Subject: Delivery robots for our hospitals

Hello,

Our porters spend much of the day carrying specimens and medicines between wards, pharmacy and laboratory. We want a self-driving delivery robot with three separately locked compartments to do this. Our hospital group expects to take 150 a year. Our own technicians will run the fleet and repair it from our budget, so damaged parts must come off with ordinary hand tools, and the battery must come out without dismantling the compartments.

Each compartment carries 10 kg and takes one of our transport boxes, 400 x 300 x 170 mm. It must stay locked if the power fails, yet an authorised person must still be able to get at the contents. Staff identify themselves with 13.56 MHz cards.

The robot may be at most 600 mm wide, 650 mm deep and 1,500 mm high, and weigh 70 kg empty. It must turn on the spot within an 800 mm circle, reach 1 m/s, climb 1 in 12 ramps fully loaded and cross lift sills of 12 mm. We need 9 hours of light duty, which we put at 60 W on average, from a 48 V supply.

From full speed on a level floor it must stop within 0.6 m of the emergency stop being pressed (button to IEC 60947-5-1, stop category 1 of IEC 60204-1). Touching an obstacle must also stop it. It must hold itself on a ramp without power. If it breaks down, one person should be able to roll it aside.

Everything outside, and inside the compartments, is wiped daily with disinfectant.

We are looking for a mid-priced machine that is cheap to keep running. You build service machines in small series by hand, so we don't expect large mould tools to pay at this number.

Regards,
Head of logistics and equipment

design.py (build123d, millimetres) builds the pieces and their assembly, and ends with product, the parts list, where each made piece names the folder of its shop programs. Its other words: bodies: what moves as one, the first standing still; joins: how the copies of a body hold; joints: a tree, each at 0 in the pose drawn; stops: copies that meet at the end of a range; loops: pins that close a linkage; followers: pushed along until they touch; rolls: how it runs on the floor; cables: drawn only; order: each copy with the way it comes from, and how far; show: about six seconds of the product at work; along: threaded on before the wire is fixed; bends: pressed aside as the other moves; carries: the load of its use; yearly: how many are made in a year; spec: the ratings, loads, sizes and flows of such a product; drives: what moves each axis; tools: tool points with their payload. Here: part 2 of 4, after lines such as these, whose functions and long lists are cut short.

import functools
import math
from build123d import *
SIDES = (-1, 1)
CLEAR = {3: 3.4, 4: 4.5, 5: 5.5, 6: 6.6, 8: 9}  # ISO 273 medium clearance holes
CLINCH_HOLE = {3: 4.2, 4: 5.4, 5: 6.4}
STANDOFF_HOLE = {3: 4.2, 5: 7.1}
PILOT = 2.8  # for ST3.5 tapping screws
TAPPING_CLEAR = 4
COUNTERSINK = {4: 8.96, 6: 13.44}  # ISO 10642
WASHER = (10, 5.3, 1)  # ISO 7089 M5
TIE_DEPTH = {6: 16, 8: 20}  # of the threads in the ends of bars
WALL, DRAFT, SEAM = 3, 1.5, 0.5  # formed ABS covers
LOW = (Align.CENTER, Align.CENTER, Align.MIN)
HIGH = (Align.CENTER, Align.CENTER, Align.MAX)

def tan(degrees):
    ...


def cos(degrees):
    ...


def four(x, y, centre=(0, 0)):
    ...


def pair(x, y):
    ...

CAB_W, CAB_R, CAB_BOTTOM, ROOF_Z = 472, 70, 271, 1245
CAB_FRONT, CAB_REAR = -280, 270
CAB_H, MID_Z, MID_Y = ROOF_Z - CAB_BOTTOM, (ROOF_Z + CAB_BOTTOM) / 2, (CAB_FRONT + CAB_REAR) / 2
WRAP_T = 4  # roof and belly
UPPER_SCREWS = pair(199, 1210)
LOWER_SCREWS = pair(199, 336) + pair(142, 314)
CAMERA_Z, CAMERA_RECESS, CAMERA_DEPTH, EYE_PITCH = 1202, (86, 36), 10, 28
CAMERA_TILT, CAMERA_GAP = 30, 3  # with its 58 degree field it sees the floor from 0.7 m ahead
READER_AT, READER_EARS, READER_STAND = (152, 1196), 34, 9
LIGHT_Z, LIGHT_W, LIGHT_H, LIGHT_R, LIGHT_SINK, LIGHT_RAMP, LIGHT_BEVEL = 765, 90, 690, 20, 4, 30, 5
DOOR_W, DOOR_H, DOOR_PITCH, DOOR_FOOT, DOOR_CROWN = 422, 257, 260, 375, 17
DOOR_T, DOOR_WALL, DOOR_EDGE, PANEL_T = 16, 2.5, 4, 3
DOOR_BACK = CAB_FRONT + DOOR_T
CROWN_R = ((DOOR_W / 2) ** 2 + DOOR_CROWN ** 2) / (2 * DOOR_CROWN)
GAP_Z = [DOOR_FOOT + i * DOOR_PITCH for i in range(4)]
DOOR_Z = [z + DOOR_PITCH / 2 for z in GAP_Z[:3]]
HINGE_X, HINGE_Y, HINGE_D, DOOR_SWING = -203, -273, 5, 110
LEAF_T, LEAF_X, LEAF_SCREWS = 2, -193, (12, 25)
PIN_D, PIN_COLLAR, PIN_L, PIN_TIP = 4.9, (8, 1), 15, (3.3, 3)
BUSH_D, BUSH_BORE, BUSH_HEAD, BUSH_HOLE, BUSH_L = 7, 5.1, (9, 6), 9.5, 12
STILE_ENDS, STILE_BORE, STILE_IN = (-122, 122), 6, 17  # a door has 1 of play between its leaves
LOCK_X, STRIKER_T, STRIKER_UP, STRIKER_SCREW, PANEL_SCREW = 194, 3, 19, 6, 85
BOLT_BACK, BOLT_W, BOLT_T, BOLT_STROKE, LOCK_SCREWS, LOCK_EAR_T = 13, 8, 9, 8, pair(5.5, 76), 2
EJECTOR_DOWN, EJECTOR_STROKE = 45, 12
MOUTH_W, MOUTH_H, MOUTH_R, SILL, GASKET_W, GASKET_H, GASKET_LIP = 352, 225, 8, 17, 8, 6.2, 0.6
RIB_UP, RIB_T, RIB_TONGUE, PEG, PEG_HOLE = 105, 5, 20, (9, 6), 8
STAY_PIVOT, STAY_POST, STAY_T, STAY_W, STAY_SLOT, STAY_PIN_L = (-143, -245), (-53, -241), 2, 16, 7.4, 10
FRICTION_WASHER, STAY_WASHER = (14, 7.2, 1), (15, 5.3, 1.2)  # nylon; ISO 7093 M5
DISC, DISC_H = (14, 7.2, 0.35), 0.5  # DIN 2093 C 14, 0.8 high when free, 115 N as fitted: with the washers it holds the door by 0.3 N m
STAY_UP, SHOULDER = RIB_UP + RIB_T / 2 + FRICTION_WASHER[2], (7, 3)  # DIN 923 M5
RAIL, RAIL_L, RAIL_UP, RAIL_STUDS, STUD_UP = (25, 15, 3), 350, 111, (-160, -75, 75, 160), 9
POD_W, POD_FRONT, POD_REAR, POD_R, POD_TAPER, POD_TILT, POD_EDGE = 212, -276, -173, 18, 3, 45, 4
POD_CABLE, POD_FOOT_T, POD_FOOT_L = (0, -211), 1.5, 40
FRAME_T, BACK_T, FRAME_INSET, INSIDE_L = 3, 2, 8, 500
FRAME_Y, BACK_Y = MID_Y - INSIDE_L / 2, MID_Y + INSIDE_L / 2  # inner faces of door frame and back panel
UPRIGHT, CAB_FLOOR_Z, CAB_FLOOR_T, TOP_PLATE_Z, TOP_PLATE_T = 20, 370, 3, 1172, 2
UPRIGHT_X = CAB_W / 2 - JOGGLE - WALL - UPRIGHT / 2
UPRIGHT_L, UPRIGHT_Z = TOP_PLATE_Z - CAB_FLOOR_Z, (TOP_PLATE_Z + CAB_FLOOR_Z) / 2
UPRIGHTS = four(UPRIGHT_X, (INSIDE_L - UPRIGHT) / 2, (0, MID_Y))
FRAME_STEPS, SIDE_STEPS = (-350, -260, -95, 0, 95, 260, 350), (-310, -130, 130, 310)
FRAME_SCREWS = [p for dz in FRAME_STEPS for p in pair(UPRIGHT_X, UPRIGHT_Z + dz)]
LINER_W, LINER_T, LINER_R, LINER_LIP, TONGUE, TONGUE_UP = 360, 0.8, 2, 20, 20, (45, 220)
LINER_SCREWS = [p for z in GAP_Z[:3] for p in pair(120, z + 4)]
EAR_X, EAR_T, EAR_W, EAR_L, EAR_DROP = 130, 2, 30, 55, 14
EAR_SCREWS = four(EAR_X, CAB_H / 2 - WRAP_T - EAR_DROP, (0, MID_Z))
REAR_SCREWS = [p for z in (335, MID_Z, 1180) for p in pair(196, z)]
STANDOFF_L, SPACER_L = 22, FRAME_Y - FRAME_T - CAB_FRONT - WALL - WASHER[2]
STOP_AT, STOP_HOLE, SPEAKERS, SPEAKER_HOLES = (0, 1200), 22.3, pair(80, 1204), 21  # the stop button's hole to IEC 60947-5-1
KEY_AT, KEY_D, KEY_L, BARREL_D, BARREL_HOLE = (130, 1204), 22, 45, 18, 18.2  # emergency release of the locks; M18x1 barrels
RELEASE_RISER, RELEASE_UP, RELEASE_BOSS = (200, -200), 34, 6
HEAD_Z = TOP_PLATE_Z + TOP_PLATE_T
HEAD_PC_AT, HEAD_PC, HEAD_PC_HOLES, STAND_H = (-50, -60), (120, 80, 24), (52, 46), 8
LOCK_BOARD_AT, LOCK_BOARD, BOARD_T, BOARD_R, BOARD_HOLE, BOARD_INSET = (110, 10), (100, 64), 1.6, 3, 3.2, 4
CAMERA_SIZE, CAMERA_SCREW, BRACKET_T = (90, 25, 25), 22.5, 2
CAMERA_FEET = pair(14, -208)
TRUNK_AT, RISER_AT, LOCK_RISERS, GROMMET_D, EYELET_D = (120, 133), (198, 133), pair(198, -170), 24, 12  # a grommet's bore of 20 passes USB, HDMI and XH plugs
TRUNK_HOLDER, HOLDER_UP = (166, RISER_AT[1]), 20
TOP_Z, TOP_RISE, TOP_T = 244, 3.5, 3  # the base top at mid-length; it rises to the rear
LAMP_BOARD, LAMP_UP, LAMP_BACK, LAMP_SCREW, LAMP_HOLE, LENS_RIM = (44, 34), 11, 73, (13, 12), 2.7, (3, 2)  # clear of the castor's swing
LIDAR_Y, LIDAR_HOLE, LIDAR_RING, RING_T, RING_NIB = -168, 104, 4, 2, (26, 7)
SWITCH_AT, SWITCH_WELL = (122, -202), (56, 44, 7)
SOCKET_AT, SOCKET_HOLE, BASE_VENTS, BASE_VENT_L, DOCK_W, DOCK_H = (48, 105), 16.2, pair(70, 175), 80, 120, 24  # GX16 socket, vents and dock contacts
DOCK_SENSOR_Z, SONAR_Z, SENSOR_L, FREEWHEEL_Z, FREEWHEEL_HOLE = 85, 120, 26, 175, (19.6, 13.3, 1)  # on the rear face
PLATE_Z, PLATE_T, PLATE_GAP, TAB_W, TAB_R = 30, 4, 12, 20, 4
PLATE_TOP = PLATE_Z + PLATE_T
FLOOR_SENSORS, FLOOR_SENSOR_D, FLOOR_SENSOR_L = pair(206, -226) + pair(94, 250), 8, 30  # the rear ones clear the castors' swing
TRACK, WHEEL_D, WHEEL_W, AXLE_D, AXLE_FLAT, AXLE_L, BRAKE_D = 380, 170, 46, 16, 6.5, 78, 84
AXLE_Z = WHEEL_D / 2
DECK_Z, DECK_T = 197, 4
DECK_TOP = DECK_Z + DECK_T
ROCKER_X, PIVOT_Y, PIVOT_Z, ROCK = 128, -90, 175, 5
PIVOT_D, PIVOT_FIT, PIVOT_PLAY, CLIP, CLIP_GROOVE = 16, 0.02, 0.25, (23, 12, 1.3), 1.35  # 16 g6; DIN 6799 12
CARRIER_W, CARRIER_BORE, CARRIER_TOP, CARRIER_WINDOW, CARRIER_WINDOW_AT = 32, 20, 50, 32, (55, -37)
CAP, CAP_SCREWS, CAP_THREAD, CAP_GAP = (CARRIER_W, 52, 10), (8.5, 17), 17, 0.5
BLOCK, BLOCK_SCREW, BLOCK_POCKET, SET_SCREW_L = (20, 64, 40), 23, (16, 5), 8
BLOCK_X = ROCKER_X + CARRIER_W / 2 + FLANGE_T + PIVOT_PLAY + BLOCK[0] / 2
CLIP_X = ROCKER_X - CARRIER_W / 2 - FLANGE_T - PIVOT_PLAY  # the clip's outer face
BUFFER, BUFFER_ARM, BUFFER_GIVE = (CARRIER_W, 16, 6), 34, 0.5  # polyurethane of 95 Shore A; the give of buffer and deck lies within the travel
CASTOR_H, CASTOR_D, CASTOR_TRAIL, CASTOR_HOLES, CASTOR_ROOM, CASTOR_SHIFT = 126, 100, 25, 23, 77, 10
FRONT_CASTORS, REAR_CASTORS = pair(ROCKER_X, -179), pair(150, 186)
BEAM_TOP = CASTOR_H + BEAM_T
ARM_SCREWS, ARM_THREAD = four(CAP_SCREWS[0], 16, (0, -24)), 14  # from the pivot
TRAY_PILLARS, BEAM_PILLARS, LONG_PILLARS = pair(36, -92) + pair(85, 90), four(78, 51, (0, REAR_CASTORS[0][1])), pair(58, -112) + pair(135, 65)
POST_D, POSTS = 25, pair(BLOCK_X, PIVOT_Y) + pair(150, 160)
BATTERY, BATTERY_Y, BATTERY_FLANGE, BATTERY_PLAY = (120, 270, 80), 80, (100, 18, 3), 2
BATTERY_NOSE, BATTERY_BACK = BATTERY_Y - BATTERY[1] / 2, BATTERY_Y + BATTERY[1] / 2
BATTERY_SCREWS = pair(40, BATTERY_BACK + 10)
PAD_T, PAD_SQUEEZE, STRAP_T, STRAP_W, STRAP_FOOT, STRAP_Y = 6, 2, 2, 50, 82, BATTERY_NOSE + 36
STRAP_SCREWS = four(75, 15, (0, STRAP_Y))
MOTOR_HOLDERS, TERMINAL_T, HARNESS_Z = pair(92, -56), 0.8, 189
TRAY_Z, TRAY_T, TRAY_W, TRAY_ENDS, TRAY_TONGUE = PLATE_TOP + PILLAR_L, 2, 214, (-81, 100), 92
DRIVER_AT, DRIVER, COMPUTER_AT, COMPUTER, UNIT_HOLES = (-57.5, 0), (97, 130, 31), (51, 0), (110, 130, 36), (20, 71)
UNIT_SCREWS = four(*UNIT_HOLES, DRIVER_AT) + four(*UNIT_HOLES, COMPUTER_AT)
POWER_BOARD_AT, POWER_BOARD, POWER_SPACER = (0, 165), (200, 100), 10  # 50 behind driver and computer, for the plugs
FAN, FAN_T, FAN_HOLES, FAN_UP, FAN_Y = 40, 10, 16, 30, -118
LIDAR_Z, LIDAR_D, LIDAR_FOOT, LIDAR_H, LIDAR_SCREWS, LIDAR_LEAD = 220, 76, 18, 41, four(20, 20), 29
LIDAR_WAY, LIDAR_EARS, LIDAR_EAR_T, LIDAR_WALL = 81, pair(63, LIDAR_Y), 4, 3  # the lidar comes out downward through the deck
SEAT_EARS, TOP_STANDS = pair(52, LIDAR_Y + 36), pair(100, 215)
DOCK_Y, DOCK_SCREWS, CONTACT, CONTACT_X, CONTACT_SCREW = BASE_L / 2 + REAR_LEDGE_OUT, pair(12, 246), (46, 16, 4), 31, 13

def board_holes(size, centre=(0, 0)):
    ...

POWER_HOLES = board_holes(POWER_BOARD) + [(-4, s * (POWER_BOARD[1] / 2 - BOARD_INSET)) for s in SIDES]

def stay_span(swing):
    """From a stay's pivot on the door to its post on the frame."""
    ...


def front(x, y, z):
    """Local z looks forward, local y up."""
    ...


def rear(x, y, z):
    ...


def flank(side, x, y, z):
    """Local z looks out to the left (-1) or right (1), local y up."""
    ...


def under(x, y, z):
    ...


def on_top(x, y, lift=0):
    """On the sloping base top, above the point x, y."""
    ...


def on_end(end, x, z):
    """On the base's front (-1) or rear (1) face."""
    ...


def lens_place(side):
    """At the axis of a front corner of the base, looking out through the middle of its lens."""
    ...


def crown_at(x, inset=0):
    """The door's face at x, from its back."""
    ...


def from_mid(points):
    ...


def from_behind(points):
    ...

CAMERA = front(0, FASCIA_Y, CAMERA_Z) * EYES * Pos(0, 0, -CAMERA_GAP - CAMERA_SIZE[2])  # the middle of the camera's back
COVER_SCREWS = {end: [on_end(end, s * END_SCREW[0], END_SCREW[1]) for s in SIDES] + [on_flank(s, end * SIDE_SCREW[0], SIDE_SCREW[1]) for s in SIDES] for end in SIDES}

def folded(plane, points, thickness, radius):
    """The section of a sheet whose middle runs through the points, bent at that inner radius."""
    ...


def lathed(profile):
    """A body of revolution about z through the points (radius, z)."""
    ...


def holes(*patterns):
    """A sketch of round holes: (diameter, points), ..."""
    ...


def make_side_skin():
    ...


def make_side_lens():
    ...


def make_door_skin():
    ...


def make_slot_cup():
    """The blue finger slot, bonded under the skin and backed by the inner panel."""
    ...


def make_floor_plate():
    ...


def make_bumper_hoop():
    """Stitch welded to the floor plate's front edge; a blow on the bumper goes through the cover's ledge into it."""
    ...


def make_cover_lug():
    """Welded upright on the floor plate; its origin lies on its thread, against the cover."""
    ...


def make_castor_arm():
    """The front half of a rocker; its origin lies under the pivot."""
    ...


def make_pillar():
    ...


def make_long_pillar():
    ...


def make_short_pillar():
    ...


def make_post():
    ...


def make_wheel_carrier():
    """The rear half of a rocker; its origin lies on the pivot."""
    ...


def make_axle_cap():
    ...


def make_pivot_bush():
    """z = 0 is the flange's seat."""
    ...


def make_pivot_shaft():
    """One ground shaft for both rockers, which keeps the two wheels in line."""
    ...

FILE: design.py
def make_pivot_block():
    """Under the deck and under a front post; its origin lies on the pivot."""
    top = DECK_Z - PIVOT_Z
    with BuildPart() as block:
        with Locations((0, 0, top)):
            Box(*BLOCK, align=HIGH)
            Cylinder(BLOCK_POCKET[0] / 2, BLOCK_POCKET[1], align=HIGH, mode=Mode.SUBTRACT)  # the head of the post's screw
        with Locations(flank(1, BLOCK[0] / 2, 0, 0)):
            Cylinder(PIVOT_D / 2, BLOCK[0], align=HIGH, mode=Mode.SUBTRACT)  # 16 H7
        with Locations(*[(0, s * BLOCK_SCREW, top) for s in SIDES]):
            Cylinder(3, TIE_DEPTH[6], align=HIGH, mode=Mode.SUBTRACT)
        Cylinder(3, BLOCK[2], align=HIGH, mode=Mode.SUBTRACT)
    return block.part


def ring(outside, inside, height):
    with BuildPart() as part:
        with BuildSketch():
            Circle(outside / 2)
            Circle(inside / 2, mode=Mode.SUBTRACT)
        extrude(amount=height)
    return part.part


def make_buffer():
    with BuildPart() as buffer:
        with BuildSketch():
            RectangleRounded(*BUFFER[:2], 2)
        extrude(amount=BUFFER[2])
    return buffer.part


def make_battery_strap():
    """A hat that the battery's nose slides under, with a lip as its stop."""
    x, y = BATTERY[0] / 2 + BATTERY_PLAY + STRAP_T / 2, BATTERY_NOSE - STRAP_Y - BATTERY_PLAY - STRAP_T / 2
    top, mid = BATTERY[2] + PAD_T - PAD_SQUEEZE + STRAP_T / 2, STRAP_T / 2
    with BuildPart() as strap:
        extrude(folded(Plane.XZ, [(-STRAP_FOOT, mid), (-x, mid), (-x, top), (x, top), (x, mid), (STRAP_FOOT, mid)], STRAP_T, STRAP_T), amount=STRAP_W / 2, both=True)
        extrude(folded(Plane.YZ, [(y, top - 24), (y, top), (0, top)], STRAP_T, STRAP_T), amount=30, both=True)
        extrude(Pos(0, -STRAP_Y) * holes((CLEAR[4], STRAP_SCREWS)), amount=STRAP_T, mode=Mode.SUBTRACT)
    return strap.part


def make_battery_pad():
    with BuildPart() as pad:
        with BuildSketch():
            RectangleRounded(BATTERY[0] - 20, STRAP_W - 4, 5)
        extrude(amount=PAD_T)
    return pad.part


def make_tray():
    """Carries driver and computer; the fan's flange stands on its tongue."""
    y, (near, far) = FAN_Y, TRAY_ENDS
    with BuildPart() as tray:
        with BuildSketch() as outline:
            with Locations((0, far)):
                Rectangle(TRAY_W, far - near, align=(Align.CENTER, Align.MAX))
                Rectangle(TRAY_TONGUE, far - y - 5, align=(Align.CENTER, Align.MAX))
            fillet(outline.vertices(), 5)
            add(holes((CLEAR[6], TRAY_PILLARS), (CLINCH_HOLE[4], UNIT_SCREWS)), mode=Mode.SUBTRACT)
        extrude(amount=TRAY_T)
        extrude(folded(Plane.YZ, [(y + 10, TRAY_T / 2), (y, TRAY_T / 2), (y, FAN_UP + 24)], TRAY_T, TRAY_T), amount=24, both=True)
        extrude(front(0, y, FAN_UP) * holes((FAN - 5, [(0, 0)]), (CLEAR[3], four(FAN_HOLES, FAN_HOLES))), amount=TRAY_T, both=True, mode=Mode.SUBTRACT)
    return tray.part


def block_screws():
    return four(BLOCK_X, BLOCK_SCREW, (0, PIVOT_Y))


def make_deck():
    with BuildPart() as deck:
        with BuildSketch():
            RectangleRounded(380, 470, 50)
            with Locations((0, 55)):
                RectangleRounded(170, 220, 25, mode=Mode.SUBTRACT)  # the way to the plugs
            add(holes((CLEAR[6], LONG_PILLARS + REAR_CASTORS + block_screws()), (CLEAR[8], POSTS), (TAPPING_CLEAR, TOP_STANDS + SEAT_EARS), (GROMMET_D, [TRUNK_AT, SWITCH_AT]),
                      (LIDAR_WAY, [(0, LIDAR_Y)]), (CLINCH_HOLE[4], LIDAR_EARS)), mode=Mode.SUBTRACT)
        extrude(amount=DECK_T)
    return deck.part


def make_lidar_carrier():
    """Holds the lidar up through the deck; with the front cover off, two screws free both. z = 0 is the deck's underside."""
    r, top = (LIDAR_WAY - 1) / 2, LIDAR_Z - DECK_Z
    with BuildPart() as carrier:
        with BuildSketch():
            Circle(r)
            SlotCenterToCenter(2 * LIDAR_EARS[1][0], 24)
            add(Pos(0, -LIDAR_Y) * holes((CLEAR[4], LIDAR_EARS)), mode=Mode.SUBTRACT)
        extrude(amount=-LIDAR_EAR_T)
        Cylinder(r, top, align=LOW)
        with Locations((0, 0, top - LIDAR_WALL)):
            Cylinder(r - LIDAR_WALL, top + LIDAR_EAR_T, align=HIGH, mode=Mode.SUBTRACT)
        with BuildSketch():
            add(holes((CLEAR[3], LIDAR_SCREWS)))
            with Locations((LIDAR_LEAD - 1, 0)):
                RectangleRounded(12, 20, 2)  # the lead's plug
        extrude(amount=top, mode=Mode.SUBTRACT)
    return carrier.part


def make_lidar_seat():
    """A dark cup round the lidar, which shuts its opening and props the base top."""
    home = Pos(0, -LIDAR_Y, -DECK_TOP)
    height, r = LIDAR_Z - DECK_TOP, LIDAR_HOLE / 2
    ears = [home * on_top(x, y) for x, y in SEAT_EARS]
    with BuildPart() as seat:
        add(lathed([(LIDAR_WAY / 2, height - 3), (r, height - 3), (r, 0), (r + 2.5, 0), (r + 2.5, 50), (r, 50), (r, height), (LIDAR_WAY / 2, height)]))
        with BuildSketch():
            for x, y in SEAT_EARS:
                with Locations((x * 0.95, (y - LIDAR_Y) * 0.95)):
                    SlotOverall(17, 11, rotation=math.degrees(math.atan2(y - LIDAR_Y, x)))
            Circle(r + 1, mode=Mode.SUBTRACT)
        extrude(amount=50)
        split(bisect_by=Plane(home * on_top(0, 0, -TOP_T)), keep=Keep.BOTTOM)
        extrude(Pos(0, -LIDAR_Y) * holes((PILOT, SEAT_EARS)), amount=11, mode=Mode.SUBTRACT)
        with Locations(*ears):
            Cylinder(PILOT / 2, 15, align=HIGH, mode=Mode.SUBTRACT)
    return seat.part


def make_top_stand():
    """Props the rear of the base top."""
    head = Pos(0, -TOP_STANDS[0][1], -DECK_TOP) * on_top(0, TOP_STANDS[0][1])
    with BuildPart() as stand:
        Cylinder(7, 70, align=LOW)
        split(bisect_by=Plane(head).offset(-TOP_T), keep=Keep.BOTTOM)
        Cylinder(PILOT / 2, 11, align=LOW, mode=Mode.SUBTRACT)
        with Locations(head):
            Cylinder(PILOT / 2, 15, align=HIGH, mode=Mode.SUBTRACT)
    return stand.part


def contact_screws():
    return [(s * CONTACT_X + dx, DOCK_H / 2 + 1) for s in SIDES for dx in (-CONTACT_SCREW, CONTACT_SCREW)]


def make_dock_block():
    """Insulates the two charge contacts; its origin lies under the middle of its rear face."""
    with BuildPart() as block:
        Box(DOCK_W, 9, DOCK_H, align=(Align.CENTER, Align.MAX, Align.MIN))
        Box(38, 36, 6, align=(Align.CENTER, Align.MAX, Align.MIN))
        with BuildSketch(Plane(rear(0, 0, 0))):
            with Locations(*pair(CONTACT_X, DOCK_H / 2 + 1)):
                RectangleRounded(CONTACT[0] + 0.6, CONTACT[1] + 0.6, 3.3)
        extrude(amount=-2, mode=Mode.SUBTRACT)
        extrude(rear(0, 0, 0) * holes((CLEAR[4], contact_screws())), amount=-9, mode=Mode.SUBTRACT)
        extrude(Pos(0, -DOCK_Y) * holes((CLEAR[4], DOCK_SCREWS)), amount=6, mode=Mode.SUBTRACT)
    return block.part


def make_dock_contact():
    with BuildPart() as contact:
        with BuildSketch():
            RectangleRounded(*CONTACT[:2], 3)
        extrude(amount=CONTACT[2])
        with Locations(*[(x, y, CONTACT[2]) for x, y in pair(CONTACT_SCREW, 0)]):
            CounterSinkHole(CLEAR[4] / 2, COUNTERSINK[4] / 2, counter_sink_angle=90)
    return contact.part



def make_cabinet_floor():
    x, t = UPRIGHT_X + UPRIGHT / 2 - CAB_FLOOR_T / 2, CAB_FLOOR_T
    with BuildPart() as floor:
        with BuildSketch():
            Rectangle(2 * (x - 2 * t), INSIDE_L - 1)
            with Locations((0, -INSIDE_L / 2 + 12), (0, INSIDE_L / 2 - 12)):
                Rectangle(2 * x + t, 23)
        extrude(amount=-t)
        extrude(folded(Plane.XZ, [(-x, -26), (-x, -t / 2), (x, -t / 2), (x, -26)], t, t), amount=INSIDE_L / 2 - 28, both=True)
        with BuildSketch(Plane.XY.shift_origin((0, -MID_Y, 0))):
            add(holes((CLEAR[6], UPRIGHTS), (CLEAR[8], POSTS), (GROMMET_D, [RISER_AT])))
            with Locations((0, -165), (0, 37)):
                RectangleRounded(240, 110, 20)
        extrude(amount=-t, mode=Mode.SUBTRACT)
    return floor.part


def upright_section():
    """20 x 20 with a screw port; the two inner faces have slots for cable clips."""
    h = UPRIGHT / 2
    slot = [(h, -3), (h - 2, -3), (h - 2, -5.5), (h - 3.5, -5.5), (h - 5.5, -3), (h - 5.5, 3), (h - 3.5, 5.5), (h - 2, 5.5), (h - 2, 3), (h, 3)]
    return [(-h, -h), (h, -h), *slot, (h, h), *[(-y, x) for x, y in slot], (-h, h)]


def make_upright():
    """The front left one; the others are turned over."""
    with BuildPart() as upright:
        with BuildSketch():
            Polygon(*upright_section(), align=None)
            Circle(2.5, mode=Mode.SUBTRACT)
        extrude(amount=UPRIGHT_L / 2, both=True)
        with Locations((0, 0, UPRIGHT_L / 2), under(0, 0, -UPRIGHT_L / 2)):
            Cylinder(3, TIE_DEPTH[6], align=HIGH, mode=Mode.SUBTRACT)
        with Locations(*[front(0, -UPRIGHT / 2, z) for z in FRAME_STEPS], *[flank(-1, UPRIGHT / 2, 0, z) for z in SIDE_STEPS]):
            Cylinder(2, UPRIGHT / 2, align=HIGH, mode=Mode.SUBTRACT)
    return upright.part


def bulkhead():
    """What door frame and back panel share: outline, screw holes and the slots for the liners' tongues."""
    with BuildSketch() as sheet:
        RectangleRounded(CAB_W - 2 * FRAME_INSET, CAB_H - 2 * FRAME_INSET + 4, CAB_R - FRAME_INSET)
        add(holes((CLEAR[4], from_mid(FRAME_SCREWS + LINER_SCREWS + EAR_SCREWS))), mode=Mode.SUBTRACT)
        with Locations(*from_mid([p for z in GAP_Z[:3] for up in TONGUE_UP for p in pair(LINER_W / 2 + 1.4, z + SILL + up)])):
            Rectangle(3, TONGUE + 1, mode=Mode.SUBTRACT)
    return sheet.sketch


def leaf_screws():
    return [(LEAF_X, z + up) for z in GAP_Z for up in LEAF_SCREWS]


def lock_screws():
    return [(LOCK_X + x, z + STRIKER_UP + up) for z in DOOR_Z for x, up in LOCK_SCREWS]


def rail_studs():
    return [(x, z + RAIL_UP + STUD_UP) for z in DOOR_Z for x in RAIL_STUDS]


def reader_screws():
    return [(READER_AT[0] + s * READER_EARS, READER_AT[1]) for s in SIDES]


def make_door_frame():
    with BuildPart() as frame:
        with BuildSketch():
            add(bulkhead())
            with Locations((0, -MID_Z)):
                with Locations(*[(0, z + SILL + MOUTH_H / 2) for z in GAP_Z[:3]]):
                    RectangleRounded(MOUTH_W, MOUTH_H, MOUTH_R, mode=Mode.SUBTRACT)
                with Locations(*[(LOCK_X + 1, z + STRIKER_UP) for z in DOOR_Z]):
                    RectangleRounded(22, STRIKER_T + 4, 2, mode=Mode.SUBTRACT)
                with Locations(*[(LOCK_X, z) for z in DOOR_Z]):
                    SlotCenterToCenter(2 * STRIKER_SCREW, 10, rotation=90, mode=Mode.SUBTRACT)  # lets the door go past its latch
                with Locations((0, CAMERA_Z + 8)):
                    RectangleRounded(CAMERA_SIZE[0] + 4, CAMERA_SIZE[1] + 14, 4, mode=Mode.SUBTRACT)
                add(holes((CLINCH_HOLE[5], UPPER_SCREWS + LOWER_SCREWS), (4, rail_studs()), (CLINCH_HOLE[4], leaf_screws()), (CLINCH_HOLE[3], lock_screws()), (STANDOFF_HOLE[3], reader_screws()),
                          (8, [(LOCK_X, z - EJECTOR_DOWN) for z in DOOR_Z]), (GROMMET_D, [READER_AT])), mode=Mode.SUBTRACT)
        extrude(amount=FRAME_T)
    return frame.part


def speaker_screws():
    return [(x + s * SPEAKER_HOLES, z + s * SPEAKER_HOLES * math.copysign(1, x)) for x, z in SPEAKERS for s in SIDES]


def make_back_panel():
    with BuildPart() as panel:
        with BuildSketch():
            add(bulkhead())
            with Locations((0, -MID_Z)):
                add(holes((STANDOFF_HOLE[5], REAR_SCREWS), (STOP_HOLE, [STOP_AT]), (BARREL_HOLE, from_behind([KEY_AT])), (44, SPEAKERS), (CLINCH_HOLE[3], speaker_screws())), mode=Mode.SUBTRACT)
                with Locations(*pair(170, 1204)):
                    with GridLocations(0, 12, 1, 3):
                        SlotOverall(40, 7, mode=Mode.SUBTRACT)  # warm air of the head
        extrude(amount=BACK_T)
    return panel.part


def make_liner():
    """Floor and sides of a compartment; z = 0 is the floor's upper face. The liner above, or the top plate, is its ceiling."""
    t, x, y = LINER_T, (LINER_W + LINER_T) / 2, (INSIDE_L - LINER_T) / 2
    height = DOOR_PITCH - 1.5
    with BuildPart() as liner:
        extrude(folded(Plane.XZ, [(-x, height), (-x, -t / 2), (x, -t / 2), (x, height)], t, LINER_R), amount=INSIDE_L / 2 - 0.2, both=True)
        with GridLocations(0, INSIDE_L, 1, 2):
            Box(LINER_W - 16, 9, 2 * t, mode=Mode.SUBTRACT)  # bend reliefs; the silicone that fills them and the seams is left out
        extrude(folded(Plane.YZ, [(-y, -LINER_LIP), (-y, -t / 2), (y, -t / 2), (y, -LINER_LIP)], t, LINER_R), amount=LINER_W / 2 - 10, both=True)
        with Locations(*[(s * x, 0, up) for s in SIDES for up in TONGUE_UP]):
            Box(t, INSIDE_L + 2 * BACK_T, TONGUE)
        extrude(front(0, 0, 0) * holes((CLINCH_HOLE[4], [(px, z - GAP_Z[0] - SILL) for px, z in LINER_SCREWS[:2]])), amount=INSIDE_L, both=True, mode=Mode.SUBTRACT)
    return liner.part


def make_top_plate():
    with BuildPart() as plate:
        with BuildSketch():
            RectangleRounded(2 * UPRIGHT_X + UPRIGHT, INSIDE_L - 1, 3)
            with Locations((0, -MID_Y)):
                add(holes((CLEAR[6], UPRIGHTS), (GROMMET_D, [RISER_AT] + LOCK_RISERS), (EYELET_D, [RELEASE_RISER]), (CLINCH_HOLE[4], CAMERA_FEET),
                          (STANDOFF_HOLE[3], four(*HEAD_PC_HOLES, HEAD_PC_AT) + board_holes(LOCK_BOARD, LOCK_BOARD_AT))), mode=Mode.SUBTRACT)
        extrude(amount=TOP_PLATE_T)
    return plate.part


def make_camera_bracket():
    """Its leg leans forward, so that the camera looks down; z = 0 is the top plate's face."""
    t, back = BRACKET_T, Pos(0, 0, -HEAD_Z) * CAMERA
    head = (back * Pos(0, 8, -t / 2)).position
    heel = head.Y + (head.Z - t / 2) * tan(CAMERA_TILT)
    with BuildPart() as bracket:
        extrude(folded(Plane.YZ, [(head.Y, head.Z), (heel, t / 2), (CAMERA_FEET[0][1] + 10, t / 2)], t, t), amount=30, both=True)
        extrude(holes((CLEAR[4], CAMERA_FEET)), amount=t, mode=Mode.SUBTRACT)
        extrude(back * holes((CLEAR[3], pair(CAMERA_SCREW, 0))), amount=-t, mode=Mode.SUBTRACT)
    return bracket.part


def make_cover_ear():
    """Bonded under roof or belly (z = 0); it dips under the surround's skirt to reach the frame (y = 0)."""
    t = EAR_T
    with BuildPart() as ear:
        extrude(folded(Plane.YZ, [(t / 2, -EAR_DROP - 7), (t / 2, -4), (26, -t / 2), (EAR_L, -t / 2)], t, t), amount=EAR_W / 2, both=True)
        extrude(front(0, 0, -EAR_DROP) * holes((CLINCH_HOLE[4], [(0, 0)])), amount=-t, mode=Mode.SUBTRACT)
    return ear.part



def make_hinge_leaf():
    """Its origin lies on the hinge's axis, in the middle of the gap between two doors."""
    t, x, y = LEAF_T, LEAF_X - HINGE_X, FRAME_Y - FRAME_T - LEAF_T / 2 - HINGE_Y
    with BuildPart() as leaf:
        extrude(Pos(x - 6, 0, 0) * folded(Plane.YZ, [(y - 5, 0), (y, 0), (y, LEAF_SCREWS[1] + 7)], t, t), amount=13, both=True)
        with BuildSketch() as outline:
            Polygon((x - 19, y - 4), (x - 19, -6), (x + 7, -6), (x + 7, y - 4), align=None)
            fillet(outline.vertices().group_by(Axis.Y)[0], 5)
            Circle(HINGE_D / 2, mode=Mode.SUBTRACT)
        extrude(amount=t / 2, both=True)
        extrude(front(x, y, 0) * holes((CLEAR[4], [(0, up) for up in LEAF_SCREWS])), amount=t, both=True, mode=Mode.SUBTRACT)
    return leaf.part


def pin_end(length):
    """From the collar's middle outward; a long end has a tapered tip, which finds the bush."""
    r, (across, high) = PIN_D / 2, PIN_COLLAR
    end, (tip, taper) = high / 2 + length, PIN_TIP if length == PIN_L else (PIN_D - 0.6, 0.3)
    return [(across / 2, high / 2), (r, high / 2), (r, end - taper), (tip / 2, end), (0, end)]


def make_hinge_pin():
    """Its collar lies on a leaf and carries the door above; its lower end steadies the door below."""
    return lathed([(r, -z) for r, z in pin_end(PIN_L)[::-1]] + pin_end(PIN_L))


def make_end_pin():
    """Under the lowest door and, turned over, above the highest."""
    return lathed([(r, -z) for r, z in pin_end(LEAF_T)[::-1]] + pin_end(PIN_L))


def make_hinge_bush():
    """z = 0 is the head's seat on the stile."""
    bore, r, (across, high) = BUSH_BORE / 2, (BUSH_D + 0.08) / 2, BUSH_HEAD
    return lathed([(bore, -BUSH_L), (r - 0.4, -BUSH_L), (r, 0.4 - BUSH_L), (r, 0), (across / 2, 0), (across / 2, high), (bore, high)])


def stile_section():
    """From the hinge's axis: y runs toward the inner panel, and the front follows the skin."""
    x0, x1, back = HINGE_X - 5, HINGE_X + STILE_IN, DOOR_BACK - PANEL_T - HINGE_Y
    skin = lambda x: DOOR_BACK - crown_at(x, DOOR_WALL) - HINGE_Y + 0.03
    return [(x0 - HINGE_X, back), (x0 - HINGE_X, skin(x0) + 1.5), (x0 + 1.5 - HINGE_X, skin(x0 + 1.5)), (x1 - HINGE_X, skin(x1)), (x1 - HINGE_X, back)]


def make_door_stile():
    """Bonded into each side of a door: it takes the bushes on the left and the striker on the right."""
    with BuildPart() as stile:
        with BuildSketch(Plane.XY.offset(STILE_ENDS[0])):
            Polygon(*stile_section()[::-1], align=None)
            Circle(STILE_BORE / 2, mode=Mode.SUBTRACT)
        extrude(amount=STILE_ENDS[1] - STILE_ENDS[0], dir=(0, 0, 1))
        with Locations((0, 0, STILE_ENDS[1]), under(0, 0, STILE_ENDS[0])):
            Cylinder(BUSH_D / 2, BUSH_L + 2, align=HIGH, mode=Mode.SUBTRACT)
        with Locations(*[flank(1, STILE_IN, 0, s * RIB_UP) for s in SIDES]):
            Cylinder(PEG_HOLE / 2, PEG[0] + 1, align=HIGH, mode=Mode.SUBTRACT)
        spots = [(LOCK_X + HINGE_X, s * z) for s in SIDES for z in (STRIKER_SCREW, PANEL_SCREW)]
        extrude(rear(0, DOOR_T, 0) * holes((4, spots)), amount=-2 * DOOR_T, mode=Mode.SUBTRACT)
    return stile.part


def make_door_rib():
    """Pegged into both stiles and bonded to the skin; its tongue carries the stay. y = 0 is the door's back."""
    span, (x, y) = -2 * (HINGE_X + STILE_IN), (STAY_PIVOT[0], STAY_PIVOT[1] - DOOR_BACK)
    with BuildPart() as rib:
        with BuildSketch():
            with Locations((0, -PANEL_T)):
                Rectangle(span, DOOR_T + DOOR_CROWN, align=(Align.CENTER, Align.MAX))
            with Locations((0, CROWN_R - DOOR_T - DOOR_CROWN)):
                Circle(CROWN_R - DOOR_WALL - 0.03, mode=Mode.INTERSECT)
            with Locations((0, HINGE_Y - DOOR_BACK)):
                Rectangle(span + 2 * PEG[0], PEG[1])
            with Locations((x, y)):
                Rectangle(RIB_TONGUE, y + PANEL_T, align=(Align.CENTER, Align.MAX))
                Circle(RIB_TONGUE / 2)
                Circle(STAY_SLOT / 2, mode=Mode.SUBTRACT)
        extrude(amount=RIB_T / 2, both=True)
    return rib.part

def make_stay():
    """Turns on the door's rib and slides on the frame's post; the end of its slot ends the swing."""
    near, far = stay_span(0).length - 5, stay_span(DOOR_SWING).length - (STAY_SLOT - SHOULDER[0]) / 2
    with BuildPart() as stay:
        with BuildSketch():
            with Locations(((far + 2) / 2, 0)):
                SlotCenterToCenter(far + 2, STAY_W)
            with Locations(((near + far) / 2, 0)):
                SlotCenterToCenter(far - near, STAY_SLOT, mode=Mode.SUBTRACT)
            Circle(STANDOFF_HOLE[5] / 2, mode=Mode.SUBTRACT)
        extrude(amount=STAY_T)
    return stay.part


def make_stay_rail():
    """An angle behind the door frame, above each opening; its origin lies on its heel."""
    w, h, t = RAIL
    with BuildPart() as rail:
        with BuildSketch(Plane.YZ):
            Polygon((0, 0), (w, 0), (w, t), (t, t), (t, h), (0, h), align=None)
        extrude(amount=RAIL_L / 2, both=True)
        extrude(front(0, 0, STUD_UP) * holes((CLEAR[4], [(x, 0) for x in RAIL_STUDS])), amount=-t, mode=Mode.SUBTRACT)
        extrude(Pos(0, -FRAME_Y) * holes((CLINCH_HOLE[5], [STAY_POST])), amount=t, mode=Mode.SUBTRACT)
    return rail.part


def make_door_panel():
    with BuildPart() as panel:
        with BuildSketch():
            RectangleRounded(DOOR_W - 2 * DOOR_WALL - 1, DOOR_H - 2 * DOOR_WALL - 1, 3)
            add(holes((CLEAR[4], four(LOCK_X, PANEL_SCREW) + [(LOCK_X, s * STRIKER_SCREW) for s in SIDES])), mode=Mode.SUBTRACT)
            with Locations((STAY_PIVOT[0], RIB_UP)):
                RectangleRounded(RIB_TONGUE + 1, RIB_T + 1, 0.5, mode=Mode.SUBTRACT)
        extrude(amount=PANEL_T)
    return panel.part


def make_door_gasket():
    """A silicone lip, 7 high when free, drawn as it sits; the shut door bends it back by 1, with a few newtons in all."""
    with BuildPart() as gasket:
        with BuildSketch():
            RectangleRounded(MOUTH_W + 2 * GASKET_W, MOUTH_H + 2 * GASKET_W, MOUTH_R + GASKET_W)
        extrude(amount=1)
        for grow, mode in ((GASKET_LIP / cos(40), Mode.ADD), (0, Mode.SUBTRACT)):
            with BuildSketch():
                RectangleRounded(MOUTH_W + 2 * grow, MOUTH_H + 2 * grow, MOUTH_R + grow)
            extrude(amount=GASKET_H, taper=-40, mode=mode)
    return gasket.part


def make_striker():
    """Its origin lies on the door's back, in the middle of its tongue."""
    bolt, t = FRAME_Y + BOLT_BACK - DOOR_BACK, STRIKER_T
    with BuildPart() as striker:
        extrude(folded(Plane.YZ, [(t / 2, -STRIKER_UP - STRIKER_SCREW - 7), (t / 2, 0), (bolt + BOLT_T / 2 + 4.5, 0)], t, t), amount=8.5, both=True)
        fillet(striker.edges().filter_by(Axis.Z).group_by(Axis.Y)[-1], 3)
        with BuildSketch():
            with Locations((0, bolt - 0.4)):
                RectangleRounded(BOLT_W + 3, BOLT_T + 1, 0.5)
        extrude(amount=t, both=True, mode=Mode.SUBTRACT)
        extrude(rear(0, 0, -STRIKER_UP) * holes((CLEAR[4], [(0, s * STRIKER_SCREW) for s in SIDES])), amount=t, mode=Mode.SUBTRACT)
    return striker.part


# Boards

def board(size, hole, spots):
    with BuildPart() as bare:
        with BuildSketch():
            RectangleRounded(*size, BOARD_R)
            add(holes((hole, spots)), mode=Mode.SUBTRACT)
        extrude(amount=BOARD_T)
    return bare.part


def make_power_board():
    return board(POWER_BOARD, BOARD_HOLE, POWER_HOLES)


def make_lock_board():
    return board(LOCK_BOARD, BOARD_HOLE, board_holes(LOCK_BOARD))


def make_lamp_board():
    return board(LAMP_BOARD, LAMP_HOLE, pair(*LAMP_SCREW))


# Bought units

def make_hub_stator():
    """Axle, brake housing and wound stator of a 6.5 inch hub motor; z looks outward, the flat is at -y."""
    r, brake = AXLE_D / 2, BRAKE_D / 2
    with BuildPart() as stator:
        add(lathed([(3.2, -AXLE_L), (r - 0.5, -AXLE_L), (r, 0.5 - AXLE_L), (r, -45), (brake, -45), (brake, -25), (14, -25), (14, -34), (8.5, -34), (8.5, -10), (11, -10), (11, -3), (36, -3), (36, -13), (53, -13),
                    (53, 13), (36, 13), (36, 3), (11, 3), (11, 10), (8.5, 10), (8.5, 20), (0, 20), (0, -20), (3.2, -20)]))
        with Locations((0, -AXLE_FLAT, -AXLE_L)):
            Box(AXLE_D, 5, AXLE_L - 45, align=(Align.CENTER, Align.MAX, Align.MIN), mode=Mode.SUBTRACT)
    return stator.part


def make_hub_rotor():
    """The hub with its magnets and side covers; its sleeve drives the brake's disc."""
    return lathed([(0, 23), (22, 23), (30, 19), (58, 19), (60, 22), (64, 22), (64, -22), (60, -22), (58, -19), (30, -19), (22, -23), (13, -23), (13, -33), (8.6, -33), (8.6, -20.5), (15, -20.5), (15, -20), (17.5, -20),
                   (17.5, -10), (22, -10), (27, -16), (53.6, -16), (53.6, 16), (27, 16), (22, 10), (17.5, 10), (17.5, 20), (15, 20), (15, 20.5), (0, 20.5)])


def make_hub_bearing():
    return ring(35, 17.04, 10)  # 6003-2RS


def make_tyre():
    with BuildPart() as tyre:
        Cylinder(WHEEL_D / 2, WHEEL_W)
        fillet(tyre.edges().filter_by(GeomType.CIRCLE), 9)
        Cylinder(64, WHEEL_W, mode=Mode.SUBTRACT)
        with Locations((0, 0, -9), (0, 0, -1.5), (0, 0, 6)):
            add(ring(WHEEL_D + 2, WHEEL_D - 4, 3), mode=Mode.SUBTRACT)
    return tyre.part


def make_castor_plate():
    """z = 0 is its mounting face."""
    with BuildPart() as plate:
        with BuildSketch():
            RectangleRounded(60, 60, 6)
            add(holes((CLEAR[6], four(CASTOR_HOLES, CASTOR_HOLES))), mode=Mode.SUBTRACT)
        extrude(amount=-3)
        add(lathed([(0, -3), (20, -3), (20, -9), (5, -9), (5, -13.1), (9, -13.1), (9, -15), (0, -15)]))
    return plate.part


def make_castor_fork():
    axle = CASTOR_D / 2 - CASTOR_H
    with BuildPart() as fork:
        with BuildSketch(Plane.YZ):
            with BuildLine():
                Polyline((CASTOR_TRAIL - 8, axle - 4), (-14, -16), (-14, -9), (20, -9), (CASTOR_TRAIL + 9, axle))
                TangentArc((CASTOR_TRAIL + 9, axle), (CASTOR_TRAIL - 8, axle - 4), tangent=(0.2, -1))
            make_face()
        extrude(amount=16, both=True)
        with Locations((0, 0, -13)):
            Box(27, 100, 100, align=HIGH, mode=Mode.SUBTRACT)
        with Locations((0, 0, -9)):
            Cylinder(22, 4, align=HIGH)
        Cylinder(5.05, 30, align=HIGH, mode=Mode.SUBTRACT)
        with Locations((0, CASTOR_TRAIL, axle)):
            Cylinder(4, 32, rotation=(0, 90, 0))
    return fork.part


def make_castor_wheel():
    with BuildPart() as wheel:
        Cylinder(CASTOR_D / 2, 24)
        fillet(wheel.edges().filter_by(GeomType.CIRCLE), 6)
        Cylinder(8, 26.8)
        Cylinder(4.05, 30, mode=Mode.SUBTRACT)
    return wheel.part


def make_battery():
    """It slides out to the rear."""
    with BuildPart() as battery:
        Box(*BATTERY, align=LOW)
        fillet(battery.edges(), 5)
        with BuildSketch():
            with Locations((0, BATTERY[1] / 2)):
                RectangleRounded(BATTERY_FLANGE[0], 2 * BATTERY_FLANGE[1], 5)
            add(Pos(0, -BATTERY_Y) * holes((CLEAR[4], BATTERY_SCREWS)), mode=Mode.SUBTRACT)
        extrude(amount=BATTERY_FLANGE[2])
    return battery.part


def finned_unit(size):
    """A finned case on a foot plate with an ear at each end."""
    w, l, h = size
    with BuildPart() as unit:
        with BuildSketch():
            RectangleRounded(2 * UNIT_HOLES[0] + 12, 2 * UNIT_HOLES[1] + 10, 3)
            add(holes((CLEAR[4], four(*UNIT_HOLES))), mode=Mode.SUBTRACT)
        extrude(amount=2)
        Box(w, l, h, align=LOW)
        with Locations((0, 0, h)):
            with GridLocations(10, 0, 8, 1):
                Box(6, l, 5, align=HIGH, mode=Mode.SUBTRACT)
    return unit.part


def make_motor_driver():
    return finned_unit(DRIVER)


def make_computer():
    return finned_unit(COMPUTER)


def make_head_computer():
    with BuildPart() as unit:
        with BuildSketch():
            RectangleRounded(HEAD_PC[0], 2 * HEAD_PC_HOLES[1] + 8, 3)
            add(holes((CLEAR[3], four(*HEAD_PC_HOLES))), mode=Mode.SUBTRACT)
        extrude(amount=2)
        Box(*HEAD_PC, align=LOW)
    return unit.part


def make_fan():
    with BuildPart() as fan:
        with BuildSketch():
            RectangleRounded(FAN, FAN, 4)
            add(holes((FAN - 3, [(0, 0)]), (CLEAR[3], four(FAN_HOLES, FAN_HOLES))), mode=Mode.SUBTRACT)
            Circle(9)
            with PolarLocations(13.5, 5):
                Rectangle(11.5, 2)
        extrude(amount=FAN_T)
    return fan.part


def make_lidar_foot():
    with BuildPart() as foot:
        add(lathed([(0, 0), (LIDAR_D / 2, 0), (LIDAR_D / 2, LIDAR_FOOT), (8, LIDAR_FOOT), (8, LIDAR_FOOT + 8), (0, LIDAR_FOOT + 8)]))
        extrude(holes((3, LIDAR_SCREWS)), amount=9, mode=Mode.SUBTRACT)
    return foot.part


def make_lidar_head():
    r, low = LIDAR_D / 2 - 2, LIDAR_FOOT + 0.5
    with BuildPart() as head:
        add(lathed([(8.05, low), (r, low), (r - 1, LIDAR_H - 3), (r - 4, LIDAR_H), (0, LIDAR_H), (0, LIDAR_FOOT + 8), (8.05, LIDAR_FOOT + 8)]))
        with Locations(*[front(x, -r + 8, 30) for x in (-11, 11)]):
            Cylinder(5, 10, align=LOW, mode=Mode.SUBTRACT)
    return head.part


def make_lock_case():
    """Its origin lies on the door frame's back, level with the striker."""
    with BuildPart() as case:
        with Locations((0, 0, 5)):
            Box(21, 26, 56, align=(Align.CENTER, Align.MIN, Align.MIN))
        with Locations((0, BOLT_BACK, 5)):
            Box(BOLT_W + 0.2, BOLT_T + 0.2, 18, align=LOW, mode=Mode.SUBTRACT)
        with Locations((0, BOLT_BACK, 23)):
            Box(BOLT_W + 5, BOLT_T + 0.2, 3 + BOLT_STROKE, align=LOW, mode=Mode.SUBTRACT)
        with BuildSketch(Plane(rear(0, 0, 0))):
            with Locations((0, LOCK_SCREWS[0][1] - 6)):
                RectangleRounded(21, 24, 2)
            add(holes((CLEAR[3], LOCK_SCREWS)), mode=Mode.SUBTRACT)
        extrude(amount=LOCK_EAR_T)
        with Locations(rear(RELEASE_RISER[0] - LOCK_X, 26, RELEASE_UP)):
            Cylinder(3, RELEASE_BOSS, align=LOW)  # takes the release cable's sheath
    return case.part


def make_lock_bolt():
    """Its bevel looks at the door, which pushes it up as it shuts."""
    y0, y1 = BOLT_BACK - BOLT_T / 2, BOLT_BACK + BOLT_T / 2
    with BuildPart() as bolt:
        with BuildSketch(Plane.YZ):
            Polygon((y1 - 1, -4), (y1, -4), (y1, 26), (y0, 26), (y0, 3), align=None)
        extrude(amount=BOLT_W / 2, both=True)
        with Locations((0, BOLT_BACK, 23)):
            Box(BOLT_W + 4, BOLT_T, 3, align=LOW)
    return bolt.part


def make_ejector_body():
    """z = 0 is the door frame's face."""
    return lathed([(0, -34), (4, -34), (4, 0), (5.5, 0), (5.5, 1.5), (2.05, 1.5), (2.05, -12), (3, -12), (3, -16 - EJECTOR_STROKE), (0, -16 - EJECTOR_STROKE)])


def make_ejector_pin():
    tip, collar = FRAME_Y - FRAME_T - DOOR_BACK, -12 - EJECTOR_STROKE
    return lathed([(0, collar - 3), (2.9, collar - 3), (2.9, collar), (2, collar), (2, tip - 1), (1, tip), (0, tip)])


def make_camera():
    """z = 0 is its back, with two M3 at 45."""
    with BuildPart() as camera:
        with BuildSketch():
            RectangleRounded(*CAMERA_SIZE[:2], 10)
        extrude(amount=CAMERA_SIZE[2])
        extrude(holes((3, pair(CAMERA_SCREW, 0))), amount=6, mode=Mode.SUBTRACT)
    return camera.part


def make_card_reader():
    with BuildPart() as reader:
        with BuildSketch():
            RectangleRounded(2 * READER_EARS + 8, 12, 3)
            add(holes((CLEAR[3], pair(READER_EARS, 0))), mode=Mode.SUBTRACT)
        extrude(amount=2)
        Box(58, 40, 8, align=LOW)
    return reader.part


def make_speaker():
    """z = 0 is the back of its flange."""
    with BuildPart() as speaker:
        with BuildSketch():
            RectangleRounded(52, 52, 5)
            add(holes((CLEAR[3], four(SPEAKER_HOLES, SPEAKER_HOLES))), mode=Mode.SUBTRACT)
        extrude(amount=2)
        add(lathed([(0, -22), (14, -22), (14, -10), (21, -3), (21, 0), (24, 2), (24, 4), (22, 4), (0, 2)]))
    return speaker.part


def make_stop_button():
    """z = 0 is the panel's face."""
    return lathed([(0, -42), (10.5, -42), (10.5, -16), (11, -16), (11, 0), (15, 0), (15, 5), (10, 5), (10, 17), (20, 17), (20, 21), (16, 24), (0, 25)])


def make_stop_nut():
    return ring(29, 22, 6)


def make_charge_socket():
    """GX16 with its dust cap; z = 0 is the panel's face."""
    return lathed([(0, -20), (5, -20), (5, -13), (8, -13), (8, 0), (10, 0), (10, 5), (9, 6), (0, 6)])


def panel_nut(d, across, high):
    with BuildPart() as nut:
        with BuildSketch():
            RegularPolygon(across / 2, 6, major_radius=False)
            Circle(d / 2, mode=Mode.SUBTRACT)
        extrude(amount=high)
    return nut.part


def make_socket_nut():
    return panel_nut(16, 19, 3)


def make_barrel_nut():
    return panel_nut(BARREL_D, 24, 4)


def make_rear_sensor():
    """Sonar or dock receiver; z = 0 is the cover's face."""
    r = BARREL_D / 2
    return lathed([(0, -SENSOR_L), (r - 2, -SENSOR_L), (r - 2, -16), (r, -16), (r, 0), (r + 2, 0), (r + 2, 2), (r + 1, 3), (r - 2, 3), (r - 2, 2.5), (0, 2.5)])


def make_floor_sensor():
    """z = 0 is the seat of its hexagon, under the floor plate; its lead plugs in at the far end."""
    with BuildPart() as sensor:
        Cylinder(FLOOR_SENSOR_D / 2, FLOOR_SENSOR_L, align=HIGH)
        with BuildSketch():
            RegularPolygon(5.5, 6, major_radius=False)
        extrude(amount=3)
    return sensor.part


def make_release_lock():
    """Turning its key pulls three cables, which lift the bolts without power; z = 0 is the back panel's face."""
    r, out = BARREL_D / 2, CAB_REAR - BACK_Y - BACK_T
    with BuildPart() as lock:
        add(lathed([(0, -KEY_L), (r - 1.5, -KEY_L), (r - 1.5, -12), (r, -12), (r, 0), (KEY_D / 2, 0), (KEY_D / 2, out - 1), (KEY_D / 2 - 1, out), (0, out)]))
        with Locations((0, 0, out)):
            Box(2, 8, 10, align=HIGH, mode=Mode.SUBTRACT)
    return lock.part


def make_power_switch():
    with BuildPart() as switch:
        Box(21, 15, 2, align=LOW)
        Box(19, 12.7, 11, align=HIGH)
        Box(7.8, 4.8, 17.1, align=HIGH)
        with BuildSketch(Plane.XZ):
            Polygon((-8.3, 2), (8.3, 2), (8.3, 5.1), (-8.3, 3), align=None)
        extrude(amount=5, both=True)
    return switch.part


def make_light_strip():
    with BuildPart() as strip:
        Box(10, LIGHT_H - 30, 2.5, align=LOW)
    return strip.part


def make_antenna():
    with BuildPart() as antenna:
        Box(20, 80, 1, align=LOW)
    return antenna.part


def make_grommet(hole):
    """z = 0 is the sheet's face."""
    r = hole / 2
    return lathed([(r - 2, -6), (r - 0.5, -6), (r, -5), (r, 0), (r + 2, 0), (r + 2, 1.5), (r - 2, 1.5)])


def make_cable_holder():
    """The cable runs along y."""
    with BuildPart() as holder:
        Box(19, 19, 2, align=LOW)
        Cylinder(2.5, HOLDER_UP, align=LOW)
        with Locations(front(0, 0, HOLDER_UP)):
            Cylinder(5.5, 6)
            Cylinder(3.3, 6, mode=Mode.SUBTRACT)
    return holder.part


def make_ring_terminal():
    with BuildPart() as terminal:
        with BuildSketch():
            Circle(4)
            Rectangle(3, 8, align=(Align.CENTER, Align.MIN))
            Circle(2.15, mode=Mode.SUBTRACT)
        extrude(amount=TERMINAL_T)
        with Locations(rear(0, 7, 1.8)):
            Cylinder(1.8, 5, align=LOW)
    return terminal.part


# Fasteners

BUTTON_HEAD = {3: (5.7, 1.65, 2), 4: (7.6, 2.2, 2.5), 5: (9.5, 2.75, 3), 6: (10.5, 3.3, 4), 8: (14, 4.4, 5)}  # ISO 7380: across, high, key
CAP_HEAD = {6: (10, 6, 5)}  # ISO 4762
PAN_HEAD = {2.2: (4.2, 1.8), 3.5: (6.6, 2.9)}
NUT = {3: (5.5, 2.4, 4), 4: (7, 3.2, 5)}  # across flats, high to ISO 4032 and to ISO 10511
CLINCH = {3: (6.3, 1.5), 4: (7.9, 2), 5: (8.7, 2)}


def socket_screw(d, length, head, top, key):
    with BuildPart() as screw:
        add(lathed([(0, -length), (0.4 * d, -length), (d / 2, 0.1 * d - length), *head, (0, top)]))
        with BuildSketch(Plane.XY.offset(top)):
            RegularPolygon(key / 2, 6, major_radius=False)
        extrude(amount=-0.3 * d, mode=Mode.SUBTRACT)
    return screw.part


@functools.cache
def make_button_screw(d, length):
    across, high, key = BUTTON_HEAD[d]
    r = across / 2
    return socket_screw(d, length, [(d / 2, 0), (r, 0), (r, 0.15 * high), (0.9 * r, 0.4 * high), (0.7 * key, high)], high, key)


def make_cap_screw(d, length):
    across, high, key = CAP_HEAD[d]
    return socket_screw(d, length, [(d / 2, 0), (across / 2, 0), (across / 2, 0.9 * high), (0.45 * across, high)], high, key)


def make_countersunk_screw(d, length):
    return socket_screw(d, length, [(d / 2, -0.62 * d), (1.12 * d, 0)], 0, 0.625 * d)


@functools.cache
def make_tapping_screw(d, length):
    across, high = PAN_HEAD[d]
    return lathed([(0, -length), (0.1 * d, -length), (d / 2, 0.8 * d - length), (d / 2, 0), (across / 2, 0), (across / 2, 0.58 * high), (across / 3, high), (0, high)])


def make_nut(d):
    with BuildPart() as nut:
        with BuildSketch():
            RegularPolygon(NUT[d][0] / 2, 6, major_radius=False)
            Circle(d / 2, mode=Mode.SUBTRACT)
        extrude(amount=NUT[d][1])
    return nut.part


def make_lock_nut(d):
    across, high, overall = NUT[d]
    with BuildPart() as nut:
        add(make_nut(d))
        add(lathed([(d / 2, high), (0.47 * across, high), (0.4 * across, overall), (d / 2, overall)]))
    return nut.part


def make_stud(d, length):
    return lathed([(0, 0), (d / 2, 0), (d / 2, length - 0.12 * d), (0.39 * d, length), (0, length)])


def make_stay_post():
    """z = 0 is its shoulder's seat."""
    r, high = SHOULDER[0] / 2, SHOULDER[1]
    with BuildPart() as post:
        add(lathed([(0, -7), (2, -7), (2.5, -6.5), (2.5, 0), (r, 0), (r, high), (5.5, high), (5.5, high + 2.7), (0, high + 2.7)]))
        with Locations((0, 0, high + 2.7)):
            Box(12, 1.2, 1.3, align=HIGH, mode=Mode.SUBTRACT)
    return post.part


def make_clinch_nut(d, deep=0.9):
    (across, high), shank = CLINCH[d], CLINCH_HOLE[d] / 2
    return lathed([(d / 2, -deep), (shank, -deep), (shank, 0), (across / 2, 0), (across / 2, high), (d / 2, high)])


def make_standoff(d, length):
    return ring(STANDOFF_HOLE[d], d, length)


def make_spacer(d, across, length, stud, depth):
    with BuildPart() as spacer:
        with BuildSketch():
            RegularPolygon(across / 2, 6, major_radius=False)
        extrude(amount=length)
        Cylinder(d / 2, stud, align=HIGH)
        with Locations((0, 0, length)):
            Cylinder(d / 2, depth, align=HIGH, mode=Mode.SUBTRACT)
    return spacer.part


def make_set_screw(d, length):
    return socket_screw(d, length, [(d / 2, 0)], 0, d / 2)


def make_clip():
    with BuildPart() as clip:
        add(ring(*CLIP))
        Box(CLIP[0], 0.85 * CLIP[1], CLIP[2], align=(Align.MIN, Align.CENTER, Align.MIN), mode=Mode.SUBTRACT)
    return clip.part


def make_disc_spring():
    """As fitted; z = 0 is the seat of its rim."""
    outer, inner, t = DISC[0] / 2, DISC[1] / 2, DISC[2]
    return lathed([(outer - 0.5, 0), (outer, 0), (outer, t), (inner + 0.5, DISC_H), (inner, DISC_H), (inner, DISC_H - t)])


# Where the sub-assemblies stand

FRAME_FACE, BACK_FACE = FRAME_Y - FRAME_T, BACK_Y + BACK_T
POD = Pos(0, POD_FRONT, ROOF_Z)
HUBS = [flank(s, TRACK / 2, 0, AXLE_Z) for s in SIDES]
CAP_Z = AXLE_Z - AXLE_FLAT - CAP[2]
FAN_Z = TRAY_Z + FAN_UP
POWER_BOARD_Z, LOCK_BOARD_Z = BEAM_TOP + POWER_SPACER, HEAD_Z + STAND_H
LAMPS = [lens_place(s) * Pos(0, LAMP_UP, LAMP_BACK - BOARD_T) for s in SIDES]
SOCKET_PLACE, FREEWHEEL, BARRELS = on_end(1, *SOCKET_AT), on_end(1, 0, FREEWHEEL_Z), [on_end(1, 0, z) for z in (DOCK_SENSOR_Z, SONAR_Z)]
KEY = rear(KEY_AT[0], BACK_FACE, KEY_AT[1])
EARS = [Location((x, y, z), (0, 180 * (z < MID_Z), 180 * (y > 0))) for z in (CAB_BOTTOM + WRAP_T, ROOF_Z - WRAP_T) for y in (FRAME_Y, BACK_Y) for x in (-EAR_X, EAR_X)]
GROMMETS = [Pos(*at, z) for points, z in (([TRUNK_AT, SWITCH_AT], DECK_TOP), ([RISER_AT], CAB_FLOOR_Z), ([RISER_AT] + LOCK_RISERS, HEAD_Z), ([POD_CABLE], ROOF_Z + POD_FOOT_T)) for at in points]
GROMMETS += [front(READER_AT[0], FRAME_FACE, READER_AT[1])]
PIN_Z = [z + (LEAF_T + PIN_COLLAR[1]) / 2 for z in GAP_Z]
HEAD_STANDS = four(*HEAD_PC_HOLES, HEAD_PC_AT) + board_holes(LOCK_BOARD, LOCK_BOARD_AT)
STAYS = [Location((*STAY_PIVOT, z + STAY_UP), (0, 0, Vector(1, 0).get_angle(stay_span(0)))) for z in DOOR_Z]
STACK_Z = STAY_T - STAY_PIN_L  # the end of a stay's pin
CONTACT_Z = PLATE_TOP + DOCK_H / 2 + 1
TERMINALS = [front(s * CONTACT_X - CONTACT_SCREW, DOCK_Y - 9 - NUT[4][1], CONTACT_Z) for s in SIDES]
HOLDERS = [Pos(x, y, PLATE_TOP) for x, y in MOTOR_HOLDERS] + [Location((*TRUNK_HOLDER, HEAD_Z), (0, 0, 90))]

if __name__ == "__main__":
    pillar, long_pillar, short_pillar, post, lug = make_pillar(), make_long_pillar(), make_short_pillar(), make_post(), make_cover_lug()
    carrier, arm, cap, bush, block, buffer, clip = make_wheel_carrier(), make_castor_arm(), make_axle_cap(), make_pivot_bush(), make_pivot_block(), make_buffer(), make_clip()
    stator, rotor, bearing, tyre = make_hub_stator(), make_hub_rotor(), make_hub_bearing(), make_tyre()
    castor_plate, castor_fork, castor_wheel = make_castor_plate(), make_castor_fork(), make_castor_wheel()
    stand, contact, lamp, grommet, switch = make_top_stand(), make_dock_contact(), make_lamp_board(), make_grommet(GROMMET_D), make_power_switch()
    upright, liner, ear, side, side_lens, strip = make_upright(), make_liner(), make_cover_ear(), make_side_skin(), make_side_lens(), make_light_strip()
    skin, stile, cup, panel, gasket, striker = make_door_skin(), make_door_stile(), make_slot_cup(), make_door_panel(), make_door_gasket(), make_striker()
    leaf, hinge_bush, lock, bolt, ejector, ejector_pin = make_hinge_leaf(), make_hinge_bush(), make_lock_case(), make_lock_bolt(), make_ejector_body(), make_ejector_pin()
    rib, stay, rail, stay_post, stay_pin = make_door_rib(), make_stay(), make_stay_rail(), make_stay_post(), make_standoff(5, STAY_PIN_L)
    hinge_pin, end_pin, friction_washer, disc, stay_washer = make_hinge_pin(), make_end_pin(), ring(*FRICTION_WASHER), make_disc_spring(), ring(*STAY_WASHER)
    speaker, antenna, holder, terminal = make_speaker(), make_antenna(), make_cable_holder(), make_ring_terminal()
    floor_sensor, rear_sensor, barrel_nut = make_floor_sensor(), make_rear_sensor(), make_barrel_nut()
    spacer, board_spacer = make_spacer(5, 8, SPACER_L, 7, 11), make_spacer(3, 5.5, POWER_SPACER, 6, 7)
    button, tapping = make_button_screw, make_tapping_screw
    cap_screw, set_screw, contact_screw, pillar_screw = make_cap_screw(6, 25), make_set_screw(6, SET_SCREW_L), make_countersunk_screw(4, 20), make_countersunk_screw(6, 20)
    nut4, lock_nut3, lock_nut4, washer, stud = make_nut(4), make_lock_nut(3), make_lock_nut(4), ring(*WASHER), make_stud(4, 12)
    clinch3, clinch4, clinch5, liner_nut = make_clinch_nut(3), make_clinch_nut(4), make_clinch_nut(5), make_clinch_nut(4, 0.75)
    board_stand, reader_stand, rear_stand = make_standoff(3, STAND_H + 2), make_standoff(3, READER_STAND + FRAME_T), make_standoff(5, STANDOFF_L)

    assembly = Compound(children=[
        Pos(0, 0, PLATE_Z) * make_floor_plate(),  # Floor plate-1
        Pos(0, 0, PLATE_TOP) * make_bumper_hoop(),  # Bumper hoop-1
        *[place * Pos(0, 0, -WALL) * lug for place in COVER_SCREWS[-1][:2]],  # Cover lug
        *[under(x, y, PLATE_Z) * floor_sensor for x, y in FLOOR_SENSORS],  # Floor sensor
        flank(1, 0, PIVOT_Y, PIVOT_Z) * make_pivot_shaft(),  # Pivot shaft-1
        *[flank(s, CLIP_X - CLIP[2], PIVOT_Y, PIVOT_Z) * clip for s in SIDES],  # Pivot clip
        *[Pos(s * BLOCK_X, PIVOT_Y, PIVOT_Z) * block for s in SIDES],  # Pivot block
        *[under(s * BLOCK_X, PIVOT_Y, PIVOT_Z - PIVOT_D / 2 - SET_SCREW_L) * set_screw for s in SIDES],  # Pivot screw
        *[Pos(s * ROCKER_X, PIVOT_Y, PIVOT_Z) * carrier for s in SIDES],  # Wheel carrier
        *[Pos(s * ROCKER_X, 0, 0) * flank(face, CARRIER_W / 2, PIVOT_Y, PIVOT_Z) * bush for s in SIDES for face in SIDES],  # Pivot bush
        *[Pos(s * ROCKER_X, PIVOT_Y, CASTOR_H) * arm for s in SIDES],  # Castor arm
        *[under(s * ROCKER_X + x, PIVOT_Y + y, CASTOR_H) * button(6, 20) for s in SIDES for x, y in ARM_SCREWS],  # Arm screw
        *[under(x, y, DECK_Z) * buffer for x, y in four(ROCKER_X, BUFFER_ARM, (0, PIVOT_Y))],  # Buffer
        *[Pos(s * ROCKER_X, 0, CAP_Z) * cap for s in SIDES],  # Axle cap
        *[under(x, y, CAP_Z) * cap_screw for s in SIDES for x, y in four(*CAP_SCREWS, (s * ROCKER_X, 0))],  # Axle screw
        *[hub * stator for hub in HUBS],  # Hub stator
        *[hub * rotor for hub in HUBS],  # Hub rotor
